Builders of small guided lifting tables need a compact worm gear screw jack that raises, lowers and holds a load. A motor or handwheel drives it from either side, and two jacks are sometimes linked in line. The table's guides take side forces and stop the load from turning. The jack must hold its load with the drive off and no brake. It works indoors among dust and is greased by hand.

It bolts to a flat plate by four M6 screws on 50 x 60 mm. The lift axis is midway across the 50 mm spacing and 25 mm behind the front pair, over a 36 mm opening. Some tables hang the jack by its opposite face on the same pattern. Couplings have a 10 mm bore, 28 mm deep, with a 3 mm key. Motor flanges take M4 screws on a 27 mm square. The load fitting has an M12 thread.

We build 1,500 a year. We are a drive-component maker with milling, turning, grinding, gear cutting, sheet metal, welding, heat treatment and painting. Outside suppliers offer castings, forgings, mouldings, sintered parts and standard components.

| Need | Target or limit |
|---|---|
| Load, pushing or pulling | 5 kN |
| Working stroke | at least 60 mm |
| Lift per input turn | 0.2 to 0.3 mm |
| Input torque at full load | at most 1.5 N m |
| Drive off, full load | no creep |
| Overrun at either end, full load and 1.5 N m | no yielding |
| Axial play in the lifting drive, new | at most 0.3 mm |
| Above the plate, retracted, standing | 95 mm |
| Below the plate, standing | 95 mm |
| Width over shaft ends; depth | 135 mm; 100 mm |
| Mass | at most 1.6 kg |
| Duty | 1,500 rpm, 20% of the time, -20 to +40 °C |

The designer's answer:

## What 5 kN asks of a small block

The jack carries 5 kN both ways. I allow 70 mm of stroke, which leaves 10 mm for setting the table's height. Another 2 mm at each end gives the limit switches room, so the stops are 74 mm apart.

There are three load cases: pushing, pulling, and running into a stop with the drive still at 1.5 N m. The third sizes the stops.

## Raising the load without losing it

| Option | Result at the brief's limits |
|---|---|
| Turning screw, travelling nut | A 50 mm gearbox plus 60 mm of stroke is 110 mm before the nut is added; only 95 is allowed |
| Ball screw, 4 mm lead | Rolling friction cannot hold a 4.5° lead, so it needs a brake |
| 8 mm lead screw, 32:1 gears | 0.25 mm a turn, but the 9° lead runs back, and a one-start worm at 6.5° may not hold it |
| 4 mm lead, one-start worm, 16 teeth | On the same 44 mm wheel the module is 2.75 and the worm's core only 5.1 mm |
| **4 mm lead, two-start worm, 32 teeth** | 0.25 mm a turn and an 8.6 mm worm core |

The wheel is therefore also the nut, and the screw travels through it. I choose Tr 18x4. Its lead angle is atan(4 / (π × 16)) = 4.5°, against a friction angle of about 6° at a friction coefficient of 0.1. Tr 16x4 would have 5.2°, with less in hand. Tr 20x4 would leave only 0.7 mm of wall in the wheel's foot.

Full load needs 5,000 × 0.008 × tan 10.5° = 7.4 N m at the wheel. Drag raises that to perhaps 9.5. With the worm mesh 54 to 77% efficient, the input needs 0.6 to 1.1 N m.

Plain thrust washers would add 5,000 × 0.1 × 0.01675 = 8.4 N m at the wheel and could take the input to 2.1 N m. I use two 51105 ball thrust bearings.

## Fitting the worm beside a 42 mm bearing

The centre distance is 28 mm. The thrust bearings reach 21 mm from the lift axis. At their level the worm comes within 22.2 mm of it, so 1.2 mm is left. Module 1.375 gives a 44 mm wheel and a 12 mm worm pitch diameter.

The wheel is throated, so the teeth touch along lines. I estimate 305 to 345 MPa on the flanks at full load, still to be tested. The throat also locks the wheel behind the worm, so the worm must go in after the wheel. Its 22 mm bore lets the 14.75 mm worm slide in 3.3 mm behind its working position, clearing the wheel by about 0.5 mm, and then move forward into mesh.

Two 7900 angular contact bearings share that straight bore with the seals. Worm thrust is about 430 N at most in normal running. Taken as the bearing load, it gives (2,900 / 430)³ × 10⁶ / (60 × 1,500) = 3,400 h.

## Closing and setting the wheel

A bolted lid would need screws crowded in beside the mounting taps, plus shims. An M50x1.5 cover closes the chamber and sets the wheel's end play by turning. A brass-tipped M5 screw locks it. The cover's thread face stays 0.5 mm below the upper mounting face.

The wheel's hub runs in the cover above and in a steel bush below, each with 0.06 mm of play. Its 34 mm of full thread holds 8.5 turns, which puts about 6 MPa on the flanks.

## Two ends that can take a stall

A stalled 1.5 N m gives 1.5 × 16 × 0.77 = 18.5 N m at the wheel, or 12.5 kN in the screw. With the load added, a stop sees 17.5 kN.

- Retracted, the screw's 22 mm head lands on the cover around a 19 mm hole: 17,500 / 96.6 mm² = 181 MPa.
- Extended, a 25 mm collar on the tail meets the wheel bush around its 22 mm bore: 17,500 / 111 mm² = 158 MPa.
- The tail stud's 9.5 mm relief carries 17,500 / 70.9 mm² = 247 MPa.

Cold drawn, the screw's steel yields at about 410 MPa, the collar's and wheel bush's at 375 and the cover's thicker bar at 305. Both stop faces stand still, so an overrun doesn't screw the parts together. A closed tube guards the tail.

## Pieces at 1,500 a year

| Piece | Material | Process and what it asks |
|---|---|---|
| Housing | aluminium A356, T6 | gravity die cast, machined, painted; draft in the raw casting, bearing bore cut in one pass |
| Cover | free-cutting steel 11SMnPb30 | turned, drilled, painted; spigot, thread and bores in one chucking |
| Guide bush | bronze CuSn12 | turned from tube; chamfers for pressing |
| Wheel bush | free-cutting steel 11SMnPb30 | turned; bore and press fit in one chucking |
| Worm shaft | 42CrMo4 | turned, keyways milled, nitrided, ground; tool run-outs |
| Worm wheel | bronze CuAl10 | turned and threaded, teeth milled on five axes |
| Lifting screw | C45 | turned, thread-cut, polished; run-out groove |
| Stop collar | free-cutting steel 11SMnPb30 | turned, cross-drilled and tapped |
| Protection tube | mild steel S235 | 32 x 3 tube, cut, threaded, painted |

This volume repays a permanent mould for the housing. Ordinary pressure die casting traps gas that can blister in T6 treatment. Bearings, seals, shims, circlips, keys, set screws, grease nipple and tube plug are bought.

## Why the wheel goes in before the worm

1. Press the wheel bush into the housing. Lower in the wheel with both thrust bearings.
2. Slide the worm in behind the wheel and move it into mesh. At each end add bearing, shim, circlip and seal, then grease the box.
3. Press the guide bush into the cover. Screw the cover down until the wheel has no end play, and lock it.
4. Wind the screw in from above. Fit the stop collar from below, then its set screw from the side.
5. Add tube, plug, nipple and keys. Run the gears in under rising load.

## Check against the brief

| Target | Verdict |
|---|---|
| 5 kN both ways | Met by calculation in the screw: highest direct stress is 5,000 / 70.9 mm² = 71 MPa, in the stud relief, against 410 at yield. The wheel's teeth await their test |
| Stroke 60 mm | Met: 70 mm |
| Lift per turn | Met: 4 / 16 = 0.25 mm |
| Torque 1.5 N m | To be tested; estimate 0.6 to 1.1 N m |
| No creep | To be tested, with vibration; 4.5° lead against about 6° friction |
| Overrun | Met by calculation at the stops for slow contact; the wheel's teeth at 18.5 N m must be worked out before release; missed for a motor arriving at full speed, whose inertia adds to the force. Before release for motor drive, a slip coupling that lets go at 1.5 N m or less must be added between motor and worm and pass full-speed runs onto both stops under 5 kN; it adds cost and length beside the jack. The model doesn't have this coupling yet |
| Play 0.3 mm | Met as dimensioned: 0.14 mm in the thread, wheel set without end play |
| 95 mm above | Met: 80.5 mm on the stop, 82.5 at the start of the stroke |
| 95 mm below | Met: 84 mm, through the opening with a 32 mm tube |
| 135 mm wide, 100 mm deep | Met: 120 mm, and 90.5 mm with the nipple |
| Mass 1.6 kg | Met by estimate: housing 0.39, screw 0.23, tube 0.18, wheel 0.15, cover 0.16, rest 0.3 = 1.4 kg |
| Duty and temperature | To be tested; up to (173 - 31) W × 20% = 28 W of average heat. At about 12 W/m²K the housing's 0.025 m² alone would run 28 / (12 × 0.025) = 93 K above the air, too hot for the nitrile seals. Before release, work out what the table's plate draws off, and enlarge the cooling surface if that falls short |
| Connections, greasing | Met: M6 on 50 x 60 mm on both faces, front pair 25 mm from the axis; 10 x 28 mm shaft ends, 3 mm keys; M4 on 27 mm; M12; grease nipple |

I accept these weak spots, except those marked open:

- The throated teeth take an estimated 35 minutes to mill. A hob of the worm's form would be much quicker. The wheel is not costed.
- No shim sets the wheel's height. A thrust bearing at the low end of its tolerance uses up much of the gear backlash.
- Replacing the wheel means taking the worm out first. No puller fits its bearings, so they are renewed too.
- The rear mounting taps come within 1.5 mm of the motor-flange taps.
- The extended screw is bare; the machine must guard it. Open: dust can pass the guide bush into the nut. A wiper or bellows must be added; the model has neither.
- Two jacks linked in line behind the motor's slip coupling may carry only 5 kN between them. At 5 kN each they could need 2 × 1.1 = 2.2 N m, and it would slip. Open: for full load on both, the motor must sit between the jacks, with a slip coupling to each. That drive isn't drawn yet.

design.py (build123d, millimetres) builds the pieces and their assembly, and ends with product, the parts list, where each made piece names the folder of its shop programs. Its other words: bodies: what moves as one, the first standing still; joins: how the copies of a body hold; joints: a tree, each at 0 in the pose drawn; holds_by: the pair that keeps a setting, or hand, or load; flexible: thin and springy; stops: copies that meet at the end of a range; couples: gears, screws, belts and cables; order: each copy with the way it comes from, and how far; show: about six seconds of the product at work; stands: false if it is held, hung or bolted down; mounted: what a wall, door or bench holds; part_of: the larger machine; carries: the load of its use; yearly: how many are made in a year; spec: the ratings, loads, sizes and flows of such a product; lead: screwed in along its way; fills: oil, gas, sand, potting or vacuum in a vessel, not drawn.

FILE: design.py
"""Cubic worm gear screw jack: 5 kN, travelling Tr 18x4 screw, ratio 16:1, stroke 70 and 2 of overtravel at each end."""
from math import acos, asin, ceil, degrees, pi, radians, sqrt, tan

from build123d import *


# Housing; heights count from its underside, x and y from the lifting screw's axis
WIDTH, DEPTH, HEIGHT = 64, 80, 50
FRONT = -32
REAR = FRONT + DEPTH
CENTRES = 28  # worm to lifting screw
MID = HEIGHT / 2  # height of the mesh
PANEL_RIM, PANEL_DEEP, PANEL_R, PANEL_DRAFT = 4, 1.5, 2, 10
RIB_Z, RIB_W, RIB_H = 30, 3.5, 1
MOUNT_M, MOUNT_DEEP, MOUNT_X = 6, 11, 25  # four M6 on 50 x 60 underneath; the same on top
MOUNT_ROWS = (-25, 35)  # the rear row stands further in, so that its taps pass the flange holes
FLANGE_M, FLANGE_SQUARE, FLANGE_DEEP = 4, 27, 7.5  # for a motor flange on either side
LOCK_M, LOCK_Z = 5, 43  # brass-tipped set screw that locks the cover's thread
NIPPLE_M = 6  # DIN 71412 A grease nipple in the rear face
CHAMBER_D, SEAT_H = 48, 4  # wheel chamber, and the lower thrust washer's seat
TAP_DRILL = {3: 2.5, 4: 3.3, 5: 4.2, 6: 5, 12: 10.2}
TAP_ROOM = 1.5  # drilled depth beyond a blind thread
FINE, RELIEF = 1.5, 2.5  # pitch and relief width of the cover's thread
EDGE = 0.5  # usual chamfer
PLAY = 0.06  # running and slip fits

# Gear set: right-hand two-start ZA worm, lead angle 12.9 degrees, and a throated wheel
MODULE, TEETH, STARTS, PRESSURE, BACKLASH = 1.375, 32, 2, 20, 0.2  # the backlash also takes up the lower thrust bearing's height tolerance
WHEEL_PD = MODULE * TEETH
WORM_PD = 2 * CENTRES - WHEEL_PD
WORM_LEAD = round(pi * MODULE * STARTS, 3)
WORM_OD, WORM_ROOT, WORM_GAP = WORM_PD + 2 * MODULE, WORM_PD - 2.5 * MODULE, 0.9  # the gap's width at the root
THROAT_R, ROOT_R = WORM_PD / 2 - MODULE, WORM_PD / 2 + 1.25 * MODULE  # the wheel's tips and roots, about the worm's axis
WHEEL_OD, FACE, TOOTH_EDGE = 47.2, 9, 0.5

# Bought parts: bore, outside, width
THRUST_D, THRUST_OD, THRUST_H = 25, 42, 11  # thrust ball bearing 51105
THRUST_SEAT = THRUST_OD + 1  # lets the housing washers centre themselves
BEARING_D, BEARING_OD, BEARING_W = 10, 22, 6  # angular contact bearings 7900, face to face; they and the seals share one H7 bore
JOURNAL_D = BEARING_D + 0.01  # m5
SEAL_W = 6  # DIN 3760 form A, 10 x 22 x 6
SHIM_D, SHIM_OD, SHIM_T = 16, 21.9, 0.5  # DIN 988 16 x 22; its thickness is chosen to take out the worm's end play
CLIP_T, CLIP_GROOVE, CLIP_SLOT = 1, 23, 1.1  # DIN 472 22 x 1
KEY_B, KEY_L, KEY_DEEP = 3, 20, 1.8  # DIN 6885 A 3 x 3 x 20

# Worm shaft; lengths count from its middle
END_D, END_X = 10, 60
TRACK_D, TRACK_X = END_D - PLAY, WIDTH / 2  # h11 seal track, which the bearing passes without touching
WORM_X, NECK_D, NECK_X = 10, 8.4, 13.5
SHOULDER_D, SHOULDER_X = 12.5, 17
CREST_X, FLARE_X = WORM_X - (WORM_OD - NECK_D) / 2, NECK_X + (SHOULDER_D - NECK_D) / 2  # the neck's sides lie at 45 degrees
UNDERCUT_D, UNDERCUT_W = 9.6, 1  # lets the grinding wheel run out at the shoulder
CENTRE_D = 3  # 60 degree centre holes
KEYWAY_B = KEY_B - 0.02  # P9
KEY_X = END_X - 2 - KEY_L / 2
SHIM_X = SHOULDER_X + BEARING_W
CLIP_X = SHIM_X + SHIM_T
SEAL_X = CLIP_X + CLIP_T + SEAL_W  # air side

# Wheel hub, its lower bush and the cover
RIM_FOOT, RIM_TOP = MID - FACE / 2, MID + FACE / 2
FLOOR, CEILING = RIM_FOOT - THRUST_H, RIM_TOP + THRUST_H
HUB_D, HUB_FOOT, HUB_TOP = THRUST_D - PLAY, 7, 46  # its top runs in the cover
WASHER_D, WASHER_L = THRUST_D + 0.01, 4  # k6 seats of the shaft washers
LOWER_BORE, LOWER_FOOT, LOWER_TOP = 22, 6.5, 13  # the bush in which the hub's foot runs; it also shuts the grease in
LOWER_OD, LOWER_FLANGE, LOWER_NECK_D = 32, FLOOR - 0.1, 25.5  # its flange is pressed into the floor, and trapped by the thrust washer
FOOT_D, FOOT_TOP = LOWER_BORE - PLAY, LOWER_TOP + 0.5
OIL_D, OIL_Z = 3, RIM_TOP + THRUST_H / 2  # a cross hole leads grease from the upper balls into the nut
COVER_M, COVER_FOOT, SKIRT_FOOT = 50, 39.5, 33  # M50x1.5 and the spigot under it
SKIRT_D, COVER_LEAD_IN = CHAMBER_D - PLAY, 1
COVER_TOP = HEIGHT - 0.5  # below the mounting face at every setting
SPANNER_D, SPANNER_R, SPANNER_DEEP = 4, 19.5, 4  # pin spanner holes
COLLAR_D, COLLAR_TOP = 29, 63
BUSH_OD, BUSH_L, BUSH_TIGHT = 22, 13, 0.04
LIP_D, BUSH_TOP = 19, COLLAR_TOP - 3  # the bush is trapped between this lip and the wheel

# Lifting screw, ISO 2904 Tr 18x4, drawn retracted onto its stop
TR_D, TR_PITCH, TR_ANGLE = 18, 4, 30
TR_ROOT, NUT_BORE, NUT_ROOT, TR_GAP = 13.5, 14, 18.5, 1.4
NUT_MOUTH = 19  # 45 degree countersinks
SCREW_D = TR_D - 0.1  # 4h; runs in the bush, which closes 0.03 when pressed in
STROKE, OVERTRAVEL = 70, 2  # the machine's limit switches act in the overtravel
TRAVEL = STROKE + 2 * OVERTRAVEL
TAIL = LOWER_FOOT - TRAVEL  # the stop collar's shoulder
HEAD_D = 22  # the head lands on the cover
RUN_OUT_D, RUN_OUT_Z, HEAD_FOOT = 13.2, 55.5, 60.5  # the groove under the head
TR_CONE = (SCREW_D - RUN_OUT_D) / 2  # 45 degree ends of the thread
STUD_M, STUD_PITCH, STUD_FOOT, STUD_TOP = 12, 1.75, 66, 80.5
STUD_TIP, HEAD_CONE = 1.1, (HEAD_D - TR_D) / 2
STUD_NECK_D, STUD_NECK_L = 9.5, 2.5
STOP_D, STOP_T = 25, 4.5  # the collar that keeps the screw from running out of the nut
STOP_HUB_D, STOP_L = 19, 11.5  # its hub is screwed onto a second stud and dips into the plug
GRUB_M, GRUB_L, GRUB_Z = 3, 3, (STOP_L - STOP_T) / 2  # ISO 4026, locks the collar
SPIGOT_END = TAIL - STOP_L

# Protection tube
TUBE_D, TUBE_BORE, TUBE_L = 32, 26, 81
TUBE_M, TUBE_PITCH, TUBE_SPIGOT, TUBE_LEAD_IN = 30, 1, LOWER_FOOT - 0.2, 0.6  # M30x1
TUBE_NECK_D, TUBE_RELIEF = 28.6, 1.5
PLUG_D, PLUG_HEAD = 29, 3
PLUG_DEEP, PLUG_TIGHT = 8, 0.15  # its ribs are drawn folded; free, they are 0.6 over the bore
BASE = TUBE_L + PLUG_HEAD  # the housing's underside above the floor

UP = (Align.CENTER, Align.CENTER, Align.MIN)
DOWN = (Align.CENTER, Align.CENTER, Align.MAX)
SIDES = [Plane((0, CENTRES, MID), x_dir=(0, -1, 0), z_dir=(way, 0, 0)) for way in (1, -1)]  # along the worm, outward


def turned(*profile):
    """A body of revolution about z, from (diameter, z) corners."""
    with BuildPart(mode=Mode.PRIVATE) as body:
        with BuildSketch(Plane.XZ):
            Polygon(*[(d / 2, z) for d, z in profile], align=None)
        revolve(axis=Axis.Z)
    return body.part


def tapped(size, deep):
    """A blind tapped hole with a flat bottom, down from z = 0."""
    core, end = TAP_DRILL[size], deep + TAP_ROOM
    return turned((0, 0), (size, 0), (size, -deep), (core, -deep), (core, -end), (0, -end))


def centre_hole(d):
    """A 60 degree cone, down from z = 0."""
    return turned((0, 0), (d, 0), (0, -d / 2 / tan(radians(30))))


def thread_gap(root, mouth, gap, angle, lead):
    """One turn of a right-hand thread's gap, starting on +x at z = 0."""
    wide = gap + abs(mouth - root) * tan(radians(angle / 2))
    with BuildPart(mode=Mode.PRIVATE) as turn:
        with BuildLine():
            path = Helix(lead, lead, root / 2)
        with BuildSketch(Plane.XZ):
            Polygon((root / 2, -gap / 2), (mouth / 2, -wide / 2), (mouth / 2, wide / 2), (root / 2, gap / 2), align=None)
        sweep(path=path, is_frenet=True)
    return turn.part


def thread_turns(low, high, pitch, starts=1):
    """The heights at which turns begin, to cover low to high."""
    return [k * pitch for k in range(int(low // pitch) - starts, ceil(high / pitch) + 1)]


def make_housing_block():
    with BuildPart() as block:
        with Locations((0, FRONT + DEPTH / 2, MID)):
            Box(WIDTH, DEPTH, HEIGHT)
        with BuildSketch(Plane.XZ.offset(-FRONT)):  # sunken name panel
            with Locations((0, MID)):
                RectangleRounded(WIDTH - 2 * PANEL_RIM, HEIGHT - 2 * PANEL_RIM, PANEL_R)
        extrude(amount=-PANEL_DEEP, taper=PANEL_DRAFT, mode=Mode.SUBTRACT)
        with BuildSketch(Plane.XZ.offset(-FRONT - PANEL_DEEP)):  # rib across it
            with Locations((0, RIB_Z)):
                Rectangle(WIDTH - PANEL_RIM, RIB_W)
        extrude(amount=RIB_H, taper=PANEL_DRAFT)
    return block.part


def make_housing():
    face, groove = WIDTH / 2, CLIP_X + CLIP_T
    with BuildPart() as housing:
        add(make_housing_block())
        add(turned((0, 0), (TUBE_M, 0), (TUBE_M, LOWER_FOOT), (LOWER_OD, LOWER_FOOT), (LOWER_OD, FLOOR), (THRUST_SEAT, FLOOR),
                   (THRUST_SEAT, FLOOR + SEAT_H), (CHAMBER_D, FLOOR + SEAT_H), (CHAMBER_D, COVER_FOOT - RELIEF), (COVER_M + EDGE, COVER_FOOT - RELIEF),
                   (COVER_M + EDGE, COVER_FOOT), (COVER_M, COVER_FOOT), (COVER_M, HEIGHT), (0, HEIGHT)), mode=Mode.SUBTRACT)
        worm_bore = turned((0, 0), (BEARING_OD, 0), (BEARING_OD, groove - CLIP_SLOT), (CLIP_GROOVE, groove - CLIP_SLOT), (CLIP_GROOVE, groove),
                           (BEARING_OD, groove), (BEARING_OD, face - EDGE),
                           (BEARING_OD + 2 * EDGE * tan(radians(30)), face), (0, face))
        for side in SIDES:
            add(side * worm_bore, mode=Mode.SUBTRACT)
            with Locations(side.offset(face)), GridLocations(FLANGE_SQUARE, FLANGE_SQUARE, 2, 2):
                add(tapped(FLANGE_M, FLANGE_DEEP), mode=Mode.SUBTRACT)
        for y in MOUNT_ROWS:
            with Locations(Pos(0, y, HEIGHT), Location((0, y, 0), (180, 0, 0))), GridLocations(2 * MOUNT_X, 0, 2, 1):
                add(tapped(MOUNT_M, MOUNT_DEEP), mode=Mode.SUBTRACT)
        with Locations(Plane((face, 0, LOCK_Z), z_dir=(1, 0, 0))):
            Cylinder(LOCK_M / 2, face, align=DOWN, mode=Mode.SUBTRACT)
        with Locations(Plane((0, REAR, MID), z_dir=(0, 1, 0))):
            Cylinder(NIPPLE_M / 2, REAR - CENTRES, align=DOWN, mode=Mode.SUBTRACT)
    return housing.part


def make_cover():
    thread_end, bush_foot = COVER_M - 2 * COVER_LEAD_IN, BUSH_TOP - BUSH_L
    with BuildPart() as cover:
        add(turned((THRUST_SEAT, SKIRT_FOOT), (SKIRT_D - 2 * EDGE, SKIRT_FOOT), (SKIRT_D, SKIRT_FOOT + EDGE), (SKIRT_D, COVER_FOOT),
                   (COVER_M, COVER_FOOT + COVER_LEAD_IN), (COVER_M, COVER_TOP - COVER_LEAD_IN), (thread_end, COVER_TOP),
                   (COLLAR_D, COVER_TOP), (COLLAR_D, COLLAR_TOP - EDGE), (COLLAR_D - 2 * EDGE, COLLAR_TOP), (LIP_D, COLLAR_TOP),
                   (LIP_D, BUSH_TOP), (BUSH_OD, BUSH_TOP), (BUSH_OD, bush_foot), (THRUST_D, bush_foot), (THRUST_D, CEILING), (THRUST_SEAT, CEILING)))
        with Locations((0, 0, COVER_TOP)), PolarLocations(SPANNER_R, 2, start_angle=90):
            Cylinder(SPANNER_D / 2, SPANNER_DEEP, align=DOWN, mode=Mode.SUBTRACT)
    return cover.part


def make_guide_bush():
    with BuildPart() as bush:
        Cylinder((BUSH_OD + BUSH_TIGHT) / 2, BUSH_L, align=UP)
        Hole(TR_D / 2)
        chamfer(bush.edges().filter_by(GeomType.CIRCLE), EDGE)
    return bush.part


def make_wheel_bush():
    """Its underside stops the screw when extended."""
    flange = LOWER_OD + BUSH_TIGHT
    with BuildPart() as bush:
        add(turned((LOWER_BORE, LOWER_FOOT), (flange - 2 * EDGE, LOWER_FOOT), (flange, LOWER_FOOT + EDGE), (flange, LOWER_FLANGE), (LOWER_NECK_D, LOWER_FLANGE),
                   (LOWER_NECK_D, LOWER_TOP), (LOWER_BORE + 2 * EDGE, LOWER_TOP), (LOWER_BORE, LOWER_TOP - EDGE)))
    return bush.part


def make_worm_shaft():
    with BuildPart() as shaft:
        add(turned((0, 0), (WORM_OD, 0), (WORM_OD, CREST_X), (NECK_D, WORM_X), (0, WORM_X)))
        mirror(about=Plane.XY)
        gap = thread_gap(WORM_ROOT, WORM_OD + 0.4, WORM_GAP, 2 * PRESSURE, WORM_LEAD)
        for z in thread_turns(-WORM_X, WORM_X, WORM_LEAD / STARTS, STARTS):
            add(Pos(0, 0, z) * gap, mode=Mode.SUBTRACT)
        with BuildPart(mode=Mode.PRIVATE) as end:
            add(turned((0, WORM_X), (NECK_D, WORM_X), (NECK_D, NECK_X), (SHOULDER_D, FLARE_X), (SHOULDER_D, SHOULDER_X), (UNDERCUT_D, SHOULDER_X),
                       (UNDERCUT_D, SHOULDER_X + UNDERCUT_W), (JOURNAL_D, SHOULDER_X + UNDERCUT_W), (JOURNAL_D, SHIM_X), (TRACK_D, SHIM_X),
                       (TRACK_D, TRACK_X), (END_D, TRACK_X), (END_D, END_X - EDGE), (END_D - 2 * EDGE, END_X), (0, END_X)))
            add(Pos(0, 0, END_X) * centre_hole(CENTRE_D), mode=Mode.SUBTRACT)
            with BuildSketch(Plane.YZ.offset(END_D / 2)):  # keyway
                with Locations((0, KEY_X)):
                    SlotOverall(KEY_L, KEYWAY_B, rotation=90)
            extrude(amount=-KEY_DEEP, mode=Mode.SUBTRACT)
        add([end.part, end.part.rotate(Axis.X, 180)])
    return shaft.part


def tooth_gap_section(h):
    """A gap of the wheel, about +y, at h above the worm's axis: what the worm's section there sweeps out as it rolls like a rack."""
    pitch_r, root, top = WHEEL_PD / 2, CENTRES - sqrt(ROOT_R ** 2 - h ** 2), WHEEL_OD / 2 + 0.3
    lean = lambda r: -WORM_LEAD / 2 / pi * asin(h / r)
    half = lambda r: (pi * MODULE / 2 + BACKLASH) / 2 - (r - WORM_PD / 2) * tan(radians(PRESSURE))
    inner = max(THROAT_R - 0.5, abs(h) + 0.5)
    rack = [(r, CENTRES - sqrt(r ** 2 - h ** 2)) for r in (inner + (ROOT_R - inner) * k / 100 for k in range(101))]

    def flank(side, radius):
        reach = max((side * lean(r) + half(r)) / pitch_r + abs(acos(y / radius) - sqrt(radius ** 2 - y ** 2) / pitch_r) for r, y in rack if y < radius)
        return Vector(0, radius, MID + h).rotate(Axis.Z, -side * degrees(reach))

    radii = [root + (top - root) * share for share in (0.1, 0.3, 0.53, 0.76, 1)]
    floor = Vector(0, root, MID + h).rotate(Axis.Z, -degrees(lean(ROOT_R) / pitch_r))
    points = [*[flank(-1, r) for r in reversed(radii)], floor, *[flank(1, r) for r in radii]]
    return Wire([Edge.make_spline(points, parameters=list(range(len(points)))), Edge.make_line(points[-1], points[0])])


def make_worm_wheel():
    """The wheel is also the lifting nut."""
    sink = (NUT_MOUTH - NUT_BORE) / 2
    with BuildPart() as wheel:
        add(turned((NUT_MOUTH, HUB_FOOT), (FOOT_D - 2 * EDGE, HUB_FOOT), (FOOT_D, HUB_FOOT + EDGE), (FOOT_D, FOOT_TOP), (HUB_D, FOOT_TOP),
                   (HUB_D, RIM_FOOT - WASHER_L - EDGE), (WASHER_D, RIM_FOOT - WASHER_L), (WASHER_D, RIM_FOOT), (WHEEL_OD - 2 * TOOTH_EDGE, RIM_FOOT),
                   (WHEEL_OD, RIM_FOOT + TOOTH_EDGE), (WHEEL_OD, RIM_TOP - TOOTH_EDGE), (WHEEL_OD - 2 * TOOTH_EDGE, RIM_TOP), (WASHER_D, RIM_TOP),
                   (WASHER_D, RIM_TOP + WASHER_L), (HUB_D, RIM_TOP + WASHER_L + EDGE), (HUB_D, HUB_TOP - EDGE), (HUB_D - 2 * EDGE, HUB_TOP),
                   (NUT_MOUTH, HUB_TOP), (NUT_BORE, HUB_TOP - sink), (NUT_BORE, HUB_FOOT + sink)))
        gap = thread_gap(NUT_ROOT, NUT_BORE - 0.4, TR_GAP, TR_ANGLE, TR_PITCH)
        for z in thread_turns(HUB_FOOT, HUB_TOP, TR_PITCH):
            add(Pos(0, 0, z + TR_PITCH / 2) * gap, mode=Mode.SUBTRACT)
        with Locations((0, 0, OIL_Z)):
            Cylinder(OIL_D / 2, THRUST_OD, rotation=(0, 90, 0), mode=Mode.SUBTRACT)
        with Locations((0, 0, MID)):
            Torus(CENTRES, THROAT_R, mode=Mode.SUBTRACT)
        gap = Solid.make_loft([tooth_gap_section((FACE + 0.4) * k / 8) for k in range(-4, 5)])
        with PolarLocations(0, TEETH, start_angle=180 / TEETH):
            add(gap, mode=Mode.SUBTRACT)
    return wheel.part


def stud(length):
    """An M12 stud with its relief, up from z = 0."""
    return turned((0, 0), (STUD_NECK_D, 0), (STUD_NECK_D, STUD_NECK_L), (STUD_M, STUD_NECK_L), (STUD_M, length - STUD_TIP), (STUD_M - 2 * STUD_TIP, length), (0, length))


def make_lifting_screw():
    with BuildPart() as screw:
        add(turned((0, TAIL), (RUN_OUT_D, TAIL), (SCREW_D, TAIL + TR_CONE), (SCREW_D, RUN_OUT_Z - TR_CONE), (RUN_OUT_D, RUN_OUT_Z), (0, RUN_OUT_Z)))
        gap = thread_gap(TR_ROOT, TR_D + 0.4, TR_GAP, TR_ANGLE, TR_PITCH)
        for z in thread_turns(TAIL, RUN_OUT_Z, TR_PITCH):
            add(Pos(0, 0, z) * gap, mode=Mode.SUBTRACT)
        add(turned((0, RUN_OUT_Z), (RUN_OUT_D, RUN_OUT_Z), (RUN_OUT_D, HEAD_FOOT), (SCREW_D - 2 * EDGE, HEAD_FOOT), (SCREW_D, HEAD_FOOT + EDGE),
                   (SCREW_D, COLLAR_TOP), (HEAD_D, COLLAR_TOP), (HEAD_D, STUD_FOOT - HEAD_CONE), (TR_D, STUD_FOOT), (0, STUD_FOOT)))
        add([Pos(0, 0, STUD_FOOT) * stud(STUD_TOP - STUD_FOOT), Location((0, 0, TAIL), (180, 0, 0)) * stud(STOP_L)])
        with Locations(Location((0, 0, SPIGOT_END), (180, 0, 0))):
            add(centre_hole(CENTRE_D), mode=Mode.SUBTRACT)
    return screw.part


def make_stop_collar():
    with BuildPart() as collar:
        add(turned((STUD_M, 0), (STOP_HUB_D - 2 * EDGE, 0), (STOP_HUB_D, EDGE), (STOP_HUB_D, STOP_L - STOP_T), (STOP_D, STOP_L - STOP_T),
                   (STOP_D, STOP_L), (STUD_M, STOP_L)))
        with Locations(Plane((0, 0, GRUB_Z), z_dir=(1, 0, 0))):
            Cylinder(GRUB_M / 2, STOP_D, align=UP, mode=Mode.SUBTRACT)
    return collar.part


def make_tube():
    with BuildPart() as tube:
        add(turned((TUBE_BORE, -TUBE_L), (TUBE_D, -TUBE_L), (TUBE_D, 0), (TUBE_NECK_D, 0), (TUBE_NECK_D, TUBE_RELIEF), (TUBE_M, TUBE_RELIEF),
                   (TUBE_M, TUBE_SPIGOT - TUBE_LEAD_IN), (TUBE_M - 2 * TUBE_LEAD_IN, TUBE_SPIGOT), (TUBE_BORE, TUBE_SPIGOT)))
    return tube.part


# Bought parts
THRUST_BALL, THRUST_BALLS, THRUST_TRACK = 6.35, 14, (THRUST_D + THRUST_OD) / 4
BALL, BALLS, BALL_TRACK = 3.2, 12, (BEARING_D + BEARING_OD) / 4  # of the worm's bearings
LOCK_L, TIP_D, TIP_L, TIP_OUT = 6, 2.4, 2.3, 1.2
NIPPLE_L = 5.5


def make_thrust_washer(bore=THRUST_D + 1, outside=THRUST_OD, gap=0.02):
    with BuildPart() as washer:
        Cylinder(outside / 2, (THRUST_H - 0.55 * THRUST_BALL) / 2, align=UP)
        Hole(bore / 2)
        fillet(washer.edges().filter_by(GeomType.CIRCLE).group_by(Axis.Z)[0], 0.6)
        with Locations((0, 0, THRUST_H / 2 + 0.02 * THRUST_BALL - gap)):
            Torus(THRUST_TRACK, 0.52 * THRUST_BALL, mode=Mode.SUBTRACT)
    return washer.part


def make_thrust_runner():
    """The turning part of a thrust bearing: shaft washer, balls and cage."""
    with BuildPart() as runner:
        with Locations((0, 0, THRUST_H / 2)):
            Cylinder(THRUST_TRACK + 0.58 * THRUST_BALL, 0.35 * THRUST_BALL)
            Hole(THRUST_TRACK - 0.58 * THRUST_BALL)
            with PolarLocations(THRUST_TRACK, THRUST_BALLS):
                Sphere(THRUST_BALL / 2)
        add(Location((0, 0, THRUST_H), (180, 0, 0)) * make_thrust_washer(THRUST_D, THRUST_OD - 0.2, gap=-0.1))
    return runner.part


def make_ring(bore, outside, width):
    with BuildPart() as ring:
        Cylinder(outside / 2, width, align=UP)
        Hole(bore / 2)
    return ring.part


def make_inner_ring():
    """With its balls and cage."""
    with BuildPart() as ring:
        add(make_ring(BEARING_D, 2 * BALL_TRACK - 0.6 * BALL, BEARING_W))
        with Locations((0, 0, BEARING_W / 2)):
            add(Pos(0, 0, -0.4 * BEARING_W) * make_ring(2 * BALL_TRACK - 0.24 * BALL, 2 * BALL_TRACK + 0.24 * BALL, 0.8 * BEARING_W))
            with PolarLocations(BALL_TRACK, BALLS):
                Sphere(BALL / 2)
    return ring.part


def make_outer_ring():
    """Its high shoulder, which takes the thrust, is at +z."""
    low, high = 2 * BALL_TRACK + 0.94 * BALL, 2 * BALL_TRACK + 0.4 * BALL
    with BuildPart() as ring:
        add(turned((low, 0), (BEARING_OD, 0), (BEARING_OD, BEARING_W), (high, BEARING_W), (high, BEARING_W / 2), (low, BEARING_W / 2)))
        chamfer(ring.edges().filter_by(GeomType.CIRCLE).group_by(SortBy.RADIUS)[-1], 0.3)
        with Locations((0, 0, BEARING_W / 2)):
            Torus(BALL_TRACK, 0.505 * BALL, mode=Mode.SUBTRACT)
    return ring.part


def make_circlip():
    outer, lug, band, gap, hole = CLIP_GROOVE / 2, 4.2, 2.5, 5, 2
    with BuildPart() as clip:
        with BuildSketch():
            Circle(outer)
            with Locations((0, -0.2 * band)):
                Circle(outer - 0.8 * band, mode=Mode.SUBTRACT)
            with PolarLocations(outer - lug / 2, 2, start_angle=-120, angular_range=120):
                Circle(lug / 2 - 0.1)
                Circle(hole / 2, mode=Mode.SUBTRACT)
            Rectangle(gap, 2 * outer, align=(Align.CENTER, Align.MAX), mode=Mode.SUBTRACT)
        extrude(amount=CLIP_T)
    return clip.part


def make_shaft_seal():
    """Air side on z = 0; the sprung lip faces the grease at +z."""
    r, room = TRACK_D / 2, (BEARING_OD - TRACK_D) / 2
    case = [(0.93, 0), (1, 0.1), (1, 0.9), (0.93, 1), (0.76, 1), (0.72, 0.95), (0.72, 0.28)]
    lip = [(0.3, 0.28), (0.25, 0.42), (0.3, 0.56), (0.3, 0.76), (0.36, 0.8), (0.36, 0.88), (0.3, 0.95), (0.23, 0.95), (0, 0.72), (0.205, 0.28), (0.22, 0)]
    with BuildPart() as seal:
        with BuildSketch(Plane.XZ):
            Polygon(*[(r + a * room, b * SEAL_W) for a, b in case], *[(r + a * SEAL_W, b * SEAL_W) for a, b in lip], align=None)
            with Locations((r + 0.34 * SEAL_W, 0.66 * SEAL_W)):
                Circle(0.07 * SEAL_W)
        revolve(axis=Axis.Z)
    return seal.part


def make_key():
    with BuildPart() as key:
        with BuildSketch(Plane.YZ):
            SlotOverall(KEY_L, KEY_B, rotation=90)
        extrude(amount=KEY_B)
        chamfer(key.faces().filter_by(Axis.X).edges(), 0.2)
    return key.part


def make_grease_nipple():
    with BuildPart() as nipple:
        add(turned((0, 3), (2.5, 3), (2.5, -NIPPLE_L), (4.8, -NIPPLE_L), (NIPPLE_M, 0.6 - NIPPLE_L), (NIPPLE_M, 3), (4.9, 4.4), (4.9, 5.8),
                   (6.5, 6.8), (6.5, 7.9), (3.2, 10.5), (2, 10.5), (2, 10), (0, 10)))
        with BuildSketch():
            RegularPolygon(3.5, 6, major_radius=False, rotation=30)
            Circle(1.25, mode=Mode.SUBTRACT)
        extrude(amount=3)
        with Locations((0, 0, 9.6)):
            Sphere(0.9)
    return nipple.part


def make_set_screw():
    with BuildPart() as screw:
        with Locations((0, 0, TIP_OUT)):
            Cylinder(LOCK_M / 2, LOCK_L - TIP_OUT, align=UP)
        chamfer(screw.edges().filter_by(GeomType.CIRCLE), 0.48)
        Cylinder(TIP_D / 2, TIP_L, align=UP, mode=Mode.SUBTRACT)
        with BuildSketch(Plane.XY.offset(LOCK_L)):
            RegularPolygon(1.25, 6, major_radius=False)
        extrude(amount=-2, mode=Mode.SUBTRACT)
    return screw.part


def make_set_screw_tip():
    with BuildPart() as tip:
        Cylinder(TIP_D / 2, TIP_L, align=UP)
        chamfer(tip.edges().sort_by(Axis.Z)[0], 0.08 * TIP_D)
    return tip.part


def make_grub_screw():
    with BuildPart() as screw:
        Cylinder(GRUB_M / 2, GRUB_L, align=DOWN)
        chamfer(screw.edges().sort_by(Axis.Z)[0], 0.35)
        with BuildSketch():
            RegularPolygon(0.75, 6, major_radius=False)
        extrude(amount=-1.2, mode=Mode.SUBTRACT)
    return screw.part


def make_tube_plug():
    sleeve = TUBE_BORE / 2 - 1.2
    with BuildPart() as plug:
        Cylinder(PLUG_D / 2, PLUG_HEAD, align=DOWN)
        fillet(plug.edges().group_by(Axis.Z)[0], 2)
        Cylinder(sleeve, PLUG_DEEP, align=UP)
        with Locations(*[(0, 0, PLUG_DEEP * k / 3.5) for k in range(1, 4)]):
            Cylinder((TUBE_BORE + PLUG_TIGHT) / 2, 0.9, align=DOWN)
        Cylinder(sleeve - 1.6, PLUG_DEEP, align=UP, mode=Mode.SUBTRACT)
    return plug.part


if __name__ == "__main__":
    jack = Pos(0, 0, BASE)
    sides = [jack * side.location for side in SIDES]
    thrusts = [jack * Pos(0, 0, FLOOR), jack * Location((0, 0, CEILING), (180, 0, 0))]
    housing_washer, runner = make_thrust_washer(), make_thrust_runner()
    inner_ring, outer_ring, shim = make_inner_ring(), make_outer_ring(), make_ring(SHIM_D, SHIM_OD, SHIM_T)
    circlip, seal, key = make_circlip(), make_shaft_seal(), make_key()
    lock = jack * Location((COVER_M / 2, 0, LOCK_Z), (0, 90, 0))
    assembly = Compound(children=[
        jack * make_housing(),  # Housing-1
        jack * make_cover(),  # Cover-1
        jack * Location((0, 0, BUSH_TOP), (180, 0, 0)) * make_guide_bush(),  # Guide bush-1
        jack * make_wheel_bush(),  # Wheel bush-1
        sides[0] * make_worm_shaft(),  # Worm shaft-1
        jack * make_worm_wheel(),  # Worm wheel-1
        jack * make_lifting_screw(),  # Lifting screw-1
        jack * Pos(0, 0, SPIGOT_END) * make_stop_collar(),  # Stop collar-1
        jack * Location((STUD_M / 2 + GRUB_L, 0, SPIGOT_END + GRUB_Z), (0, 90, 0)) * make_grub_screw(),  # Collar set screw-1
        jack * make_tube(),  # Protection tube-1
        jack * Pos(0, 0, -TUBE_L) * make_tube_plug(),  # Tube plug-1
        *[place * housing_washer for place in thrusts],  # Thrust bearing housing washer
        *[place * runner for place in thrusts],  # Thrust bearing shaft washer and balls
        *[side * Pos(0, 0, SHOULDER_X) * inner_ring for side in sides],  # Bearing inner ring
        *[side * Pos(0, 0, SHOULDER_X) * outer_ring for side in sides],  # Bearing outer ring
        *[side * Pos(0, 0, SHIM_X) * shim for side in sides],  # Shim
        *[side * Pos(0, 0, CLIP_X) * circlip for side in sides],  # Circlip
        *[side * Location((0, 0, SEAL_X), (180, 0, 0)) * seal for side in sides],  # Shaft seal
        *[side * Pos(END_D / 2 - KEY_DEEP, 0, KEY_X) * key for side in sides],  # Key
        lock * make_set_screw(),  # Set screw-1
        lock * make_set_screw_tip(),  # Set screw tip-1
        jack * Location((0, REAR, MID), (-90, 0, 0)) * make_grease_nipple(),  # Grease nipple-1
    ])


def both(*names):
    return [f"{name}-{n}" for name in names for n in (1, 2)]


def thread(male, d, pitch, low, high):
    return {"male": male, "d": d, "pitch": pitch, "from": [0, 0, low], "to": [0, 0, high]}


def thrust_bearing(n):
    return [f"Thrust bearing {part}-{n}" for part in ("housing washer", "shaft washer and balls")]


def worm_end(n, way):
    steps = [[f"Bearing inner ring-{n}", f"Bearing outer ring-{n}"], [f"Shim-{n}"], [f"Circlip-{n}"], [f"Shaft seal-{n}"]]
    return [{"put": copies, "from": [way, 0, 0], "travel": 50} for copies in steps]


LOAD, INPUT_TORQUE = 5000, 1.5  # N, N m
RATIO = TEETH / STARTS
WORM_ASIDE = (BEARING_OD - WORM_OD) / 2 - 0.3
WHEEL_TRAVEL = TRAVEL / TR_PITCH * 360
INPUT_TRAVEL = WHEEL_TRAVEL * RATIO
BLUE = "#08528f paint"
THRUST = {"bought": "single-direction thrust ball bearing 51105", "material": "bearing steel 100Cr6", "finish": "ground steel"}
BEARING = {"bought": "angular contact bearing 7900, 10 x 22 x 6, 25 deg, C 2.9 kN, C0 1.45 kN", "material": "bearing steel 100Cr6", "finish": "ground steel"}
SET_SCREW = "set screw with brass tip M5 x 6, socket 2.5"
ABOVE, BELOW = [0, 0, 1], [0, 0, -1]

product = {
    "name": "Worm gear screw jack 5 kN",
    "yearly": 1500,
    "pieces": {
        "Housing": {"folder": "housing", "material": "aluminium A356", "finish": BLUE,  # in the T6 temper
                    "threads": [thread(False, COVER_M, FINE, COVER_FOOT, HEIGHT), thread(False, TUBE_M, TUBE_PITCH, 0, LOWER_FOOT)]},
        "Cover": {"folder": "cover", "material": "free-cutting steel 11SMnPb30", "finish": BLUE, "threads": [thread(True, COVER_M, FINE, COVER_FOOT, COVER_TOP)]},
        "Guide bush": {"folder": "guide_bush", "material": "bronze CuSn12", "finish": "bronze"},
        "Wheel bush": {"folder": "wheel_bush", "material": "free-cutting steel 11SMnPb30", "finish": "bright steel"},
        "Worm shaft": {"folder": "worm_shaft", "material": "alloy steel 42CrMo4", "finish": "ground steel"},
        "Worm wheel": {"folder": "worm_wheel", "material": "bronze CuAl10", "finish": "bronze"},
        "Lifting screw": {"folder": "lifting_screw", "material": "steel C45", "finish": "bright steel",
                          "threads": [thread(True, STUD_M, STUD_PITCH, STUD_FOOT + STUD_NECK_L, STUD_TOP), thread(True, STUD_M, STUD_PITCH, SPIGOT_END, TAIL - STUD_NECK_L)]},
        "Stop collar": {"folder": "stop_collar", "material": "free-cutting steel 11SMnPb30", "finish": "bright steel", "threads": [thread(False, STUD_M, STUD_PITCH, 0, STOP_L)]},
        "Protection tube": {"folder": "tube", "material": "mild steel S235", "finish": BLUE, "threads": [thread(True, TUBE_M, TUBE_PITCH, TUBE_RELIEF, TUBE_SPIGOT)]},
        "Collar set screw": {"bought": f"ISO4026 M{GRUB_M}x{GRUB_L}"},
        "Set screw": {"bought": SET_SCREW, "material": "steel, 45H", "finish": "zinc steel", "grams": 0.47, "threads": [thread(True, LOCK_M, 0.8, TIP_OUT, LOCK_L)]},
        "Set screw tip": {"bought": SET_SCREW, "material": "brass", "finish": "brass", "grams": 0.09},
        "Tube plug": {"bought": "ribbed plug for round tube 32 x 3", "material": "polyethylene", "finish": "black plastic", "grams": 3},
        "Thrust bearing housing washer": {**THRUST, "grams": 22.2},
        "Thrust bearing shaft washer and balls": {**THRUST, "grams": 37.8},
        "Bearing inner ring": {**BEARING, "grams": 4.5},
        "Bearing outer ring": {**BEARING, "grams": 5},
        "Shim": {"bought": "shim ring 16 x 22 x 0.5, steel, DIN 988", "material": "steel strip, cold rolled", "finish": "steel", "grams": 0.7},
        "Circlip": {"bought": "bore circlip DIN 472 22 x 1, groove 23 x 1.1", "material": "spring steel", "finish": "blackened spring steel", "grams": 1, "flexible": True},
        "Shaft seal": {"bought": "rotary shaft seal 10 x 22 x 6, type A, nbr", "material": "rubber", "finish": "black rubber", "grams": 4},
        "Key": {"bought": "parallel key DIN6885 A 3 x 3 x 20, steel C45", "material": "steel C45", "finish": "bright steel", "grams": 1.4},
        "Grease nipple": {"bought": "grease nipple M6, DIN 71412 A, straight", "material": "zinc steel", "finish": "zinc steel", "grams": 3.1,
                          "threads": [thread(True, NIPPLE_M, 1, -NIPPLE_L, 0)]},
    },
    "bodies": {
        "frame": ["Housing-1"],
        "worm": ["Worm shaft-1", *both("Key", "Bearing inner ring")],
        "wheel": ["Worm wheel-1", *both("Thrust bearing shaft washer and balls")],
        "screw": ["Lifting screw-1", "Stop collar-1", "Collar set screw-1"],
    },
    "joins": [
        ["Guide bush-1", "Cover-1", "press"], ["Wheel bush-1", "Housing-1", "press"], ["Tube plug-1", "Protection tube-1", "press"],
        *[[copy, "Housing-1", "snap"] for copy in both("Circlip")],
        # The seals are drawn as fitted; free, they are larger than their bore
        *[[copy, "Housing-1", "press"] for copy in both("Shaft seal")],
        # Light fits: shoulders, circlips and the cover trap the bearings, and the coupling's hub traps the key
        *[[copy, "Worm shaft-1", "press"] for copy in both("Key", "Bearing inner ring")],
        *[[copy, "Worm wheel-1", "press"] for copy in both("Thrust bearing shaft washer and balls")],
    ],
    "joints": [
        {"name": "input", "type": "hinge", "on": "frame", "moves": "worm", "at": [0, CENTRES, BASE + MID], "axis": [-1, 0, 0], "range": [0, INPUT_TRAVEL]},
        {"name": "wheel", "type": "hinge", "on": "frame", "moves": "wheel", "at": [0, 0, BASE + MID], "axis": BELOW},
        # The screw slides only while the machine's guides keep it from turning; unloaded and free, it turns with the wheel
        {"name": "lift", "type": "slide", "on": "frame", "moves": "screw", "at": [0, 0, BASE + COLLAR_TOP], "axis": ABOVE, "range": [0, TRAVEL],
         "holds_by": ["Lifting screw-1", "Worm wheel-1"]},  # the thread locks itself at a lead angle of 4.5 degrees
    ],
    "couples": [
        {"follows": "wheel", "drive": "input", "ratio": 1 / RATIO, "between": ["Worm wheel-1", "Worm shaft-1"], "starts": STARTS},
        {"follows": "lift", "drive": "wheel", "ratio": TR_PITCH / 360, "between": ["Lifting screw-1", "Worm wheel-1"]},
    ],
    "stops": [  # for an overrun: both are on steel faces that stand still, and bear the rated load and torque together
        {"joint": "lift", "at": 0, "between": ["Lifting screw-1", "Cover-1"]},
        {"joint": "lift", "at": TRAVEL, "between": ["Stop collar-1", "Wheel bush-1"]},
    ],
    "order": [
        {"put": ["Housing-1"]},
        {"put": ["Wheel bush-1"], "from": ABOVE, "travel": 50},
        {"group": "wheel", "steps": [{"put": ["Worm wheel-1"]}, {"put": thrust_bearing(1), "from": BELOW, "travel": 20},
                                     {"put": thrust_bearing(2), "from": ABOVE, "travel": 20}]},
        {"put": ["@wheel"], "from": ABOVE, "travel": 50},
        {"put": ["Worm shaft-1"], "path": [[0, WORM_ASIDE, 0], [100, 0, 0]]},  # along the rear of its bore, then forward into the throat; it comes out before the wheel
        *worm_end(1, 1), *worm_end(2, -1),
        {"group": "cover", "steps": [{"put": ["Cover-1"]}, {"put": ["Guide bush-1"], "from": BELOW, "travel": 35}]},
        {"put": ["@cover"], "from": ABOVE, "travel": 25},  # screwed down until the wheel has no end play
        {"put": ["Set screw-1", "Set screw tip-1"], "from": [1, 0, 0], "travel": 15},
        {"put": ["Lifting screw-1"], "from": ABOVE, "travel": 140, "lead": TR_PITCH, "at": [0, 0, BASE]},
        {"put": ["Stop collar-1"], "from": BELOW, "travel": 15},
        {"put": ["Collar set screw-1"], "from": [1, 0, 0], "travel": 10},
        {"put": ["Protection tube-1"], "from": BELOW, "travel": 90},
        {"put": ["Tube plug-1"], "from": BELOW, "travel": 20},
        {"put": ["Grease nipple-1"], "from": [0, 1, 0], "travel": 15},
        {"put": both("Key"), "from": [0, -1, 0], "travel": 10},
    ],
    "show": [{"move": {"input": 720}, "seconds": 1.2}, {"move": {"input": INPUT_TRAVEL}, "seconds": 3, "steady": True},
             {"move": {"input": 0}, "seconds": 2.3, "steady": True}],
    "carries": [{"on": ["Lifting screw-1"], "newtons": LOAD}],
    "fills": [{"in": "Housing-1", "of": "lithium grease", "litres": 0.012}],
    "stands": False,
    "mounted": ["Housing-1"],
    "part_of": "guided lifting table",  # or any machine that guides the load
    "spec": {
        "size": [2 * END_X, None, BASE + STUD_TOP],
        "grams": 1400,
        "mates": [*[["Worm shaft-1", f"keyed shaft {END_D}", [way * TRACK_X, CENTRES, BASE + MID], [way, 0, 0]] for way in (1, -1)],
                  ["Housing-1", f"holes {FLANGE_SQUARE}"], ["Housing-1", f"M{MOUNT_M}"], ["Lifting screw-1", f"M{STUD_M}"]],
        "work": [{"drive": "input", "by": "motor", "out": "lift", "travel": STROKE, "newtons": LOAD, "rated": INPUT_TORQUE * 1000}],
        "loads": [{"on": "Lifting screw-1", "newtons": LOAD, "way": ABOVE, "at": [0, 0, BASE + STUD_FOOT]}, {"joint": "input", "newton_metres": INPUT_TORQUE}],
        # From the nipple past the mesh and the upper balls into the nut; there is pressure only while it is greased
        "flows": [{"of": "grease", "bar": 0.3, "in": [0, REAR - 6.5, BASE + MID], "out": [NUT_MOUTH / 2 + 1, 0, BASE + OIL_Z], "bore": 1}],
    },
}
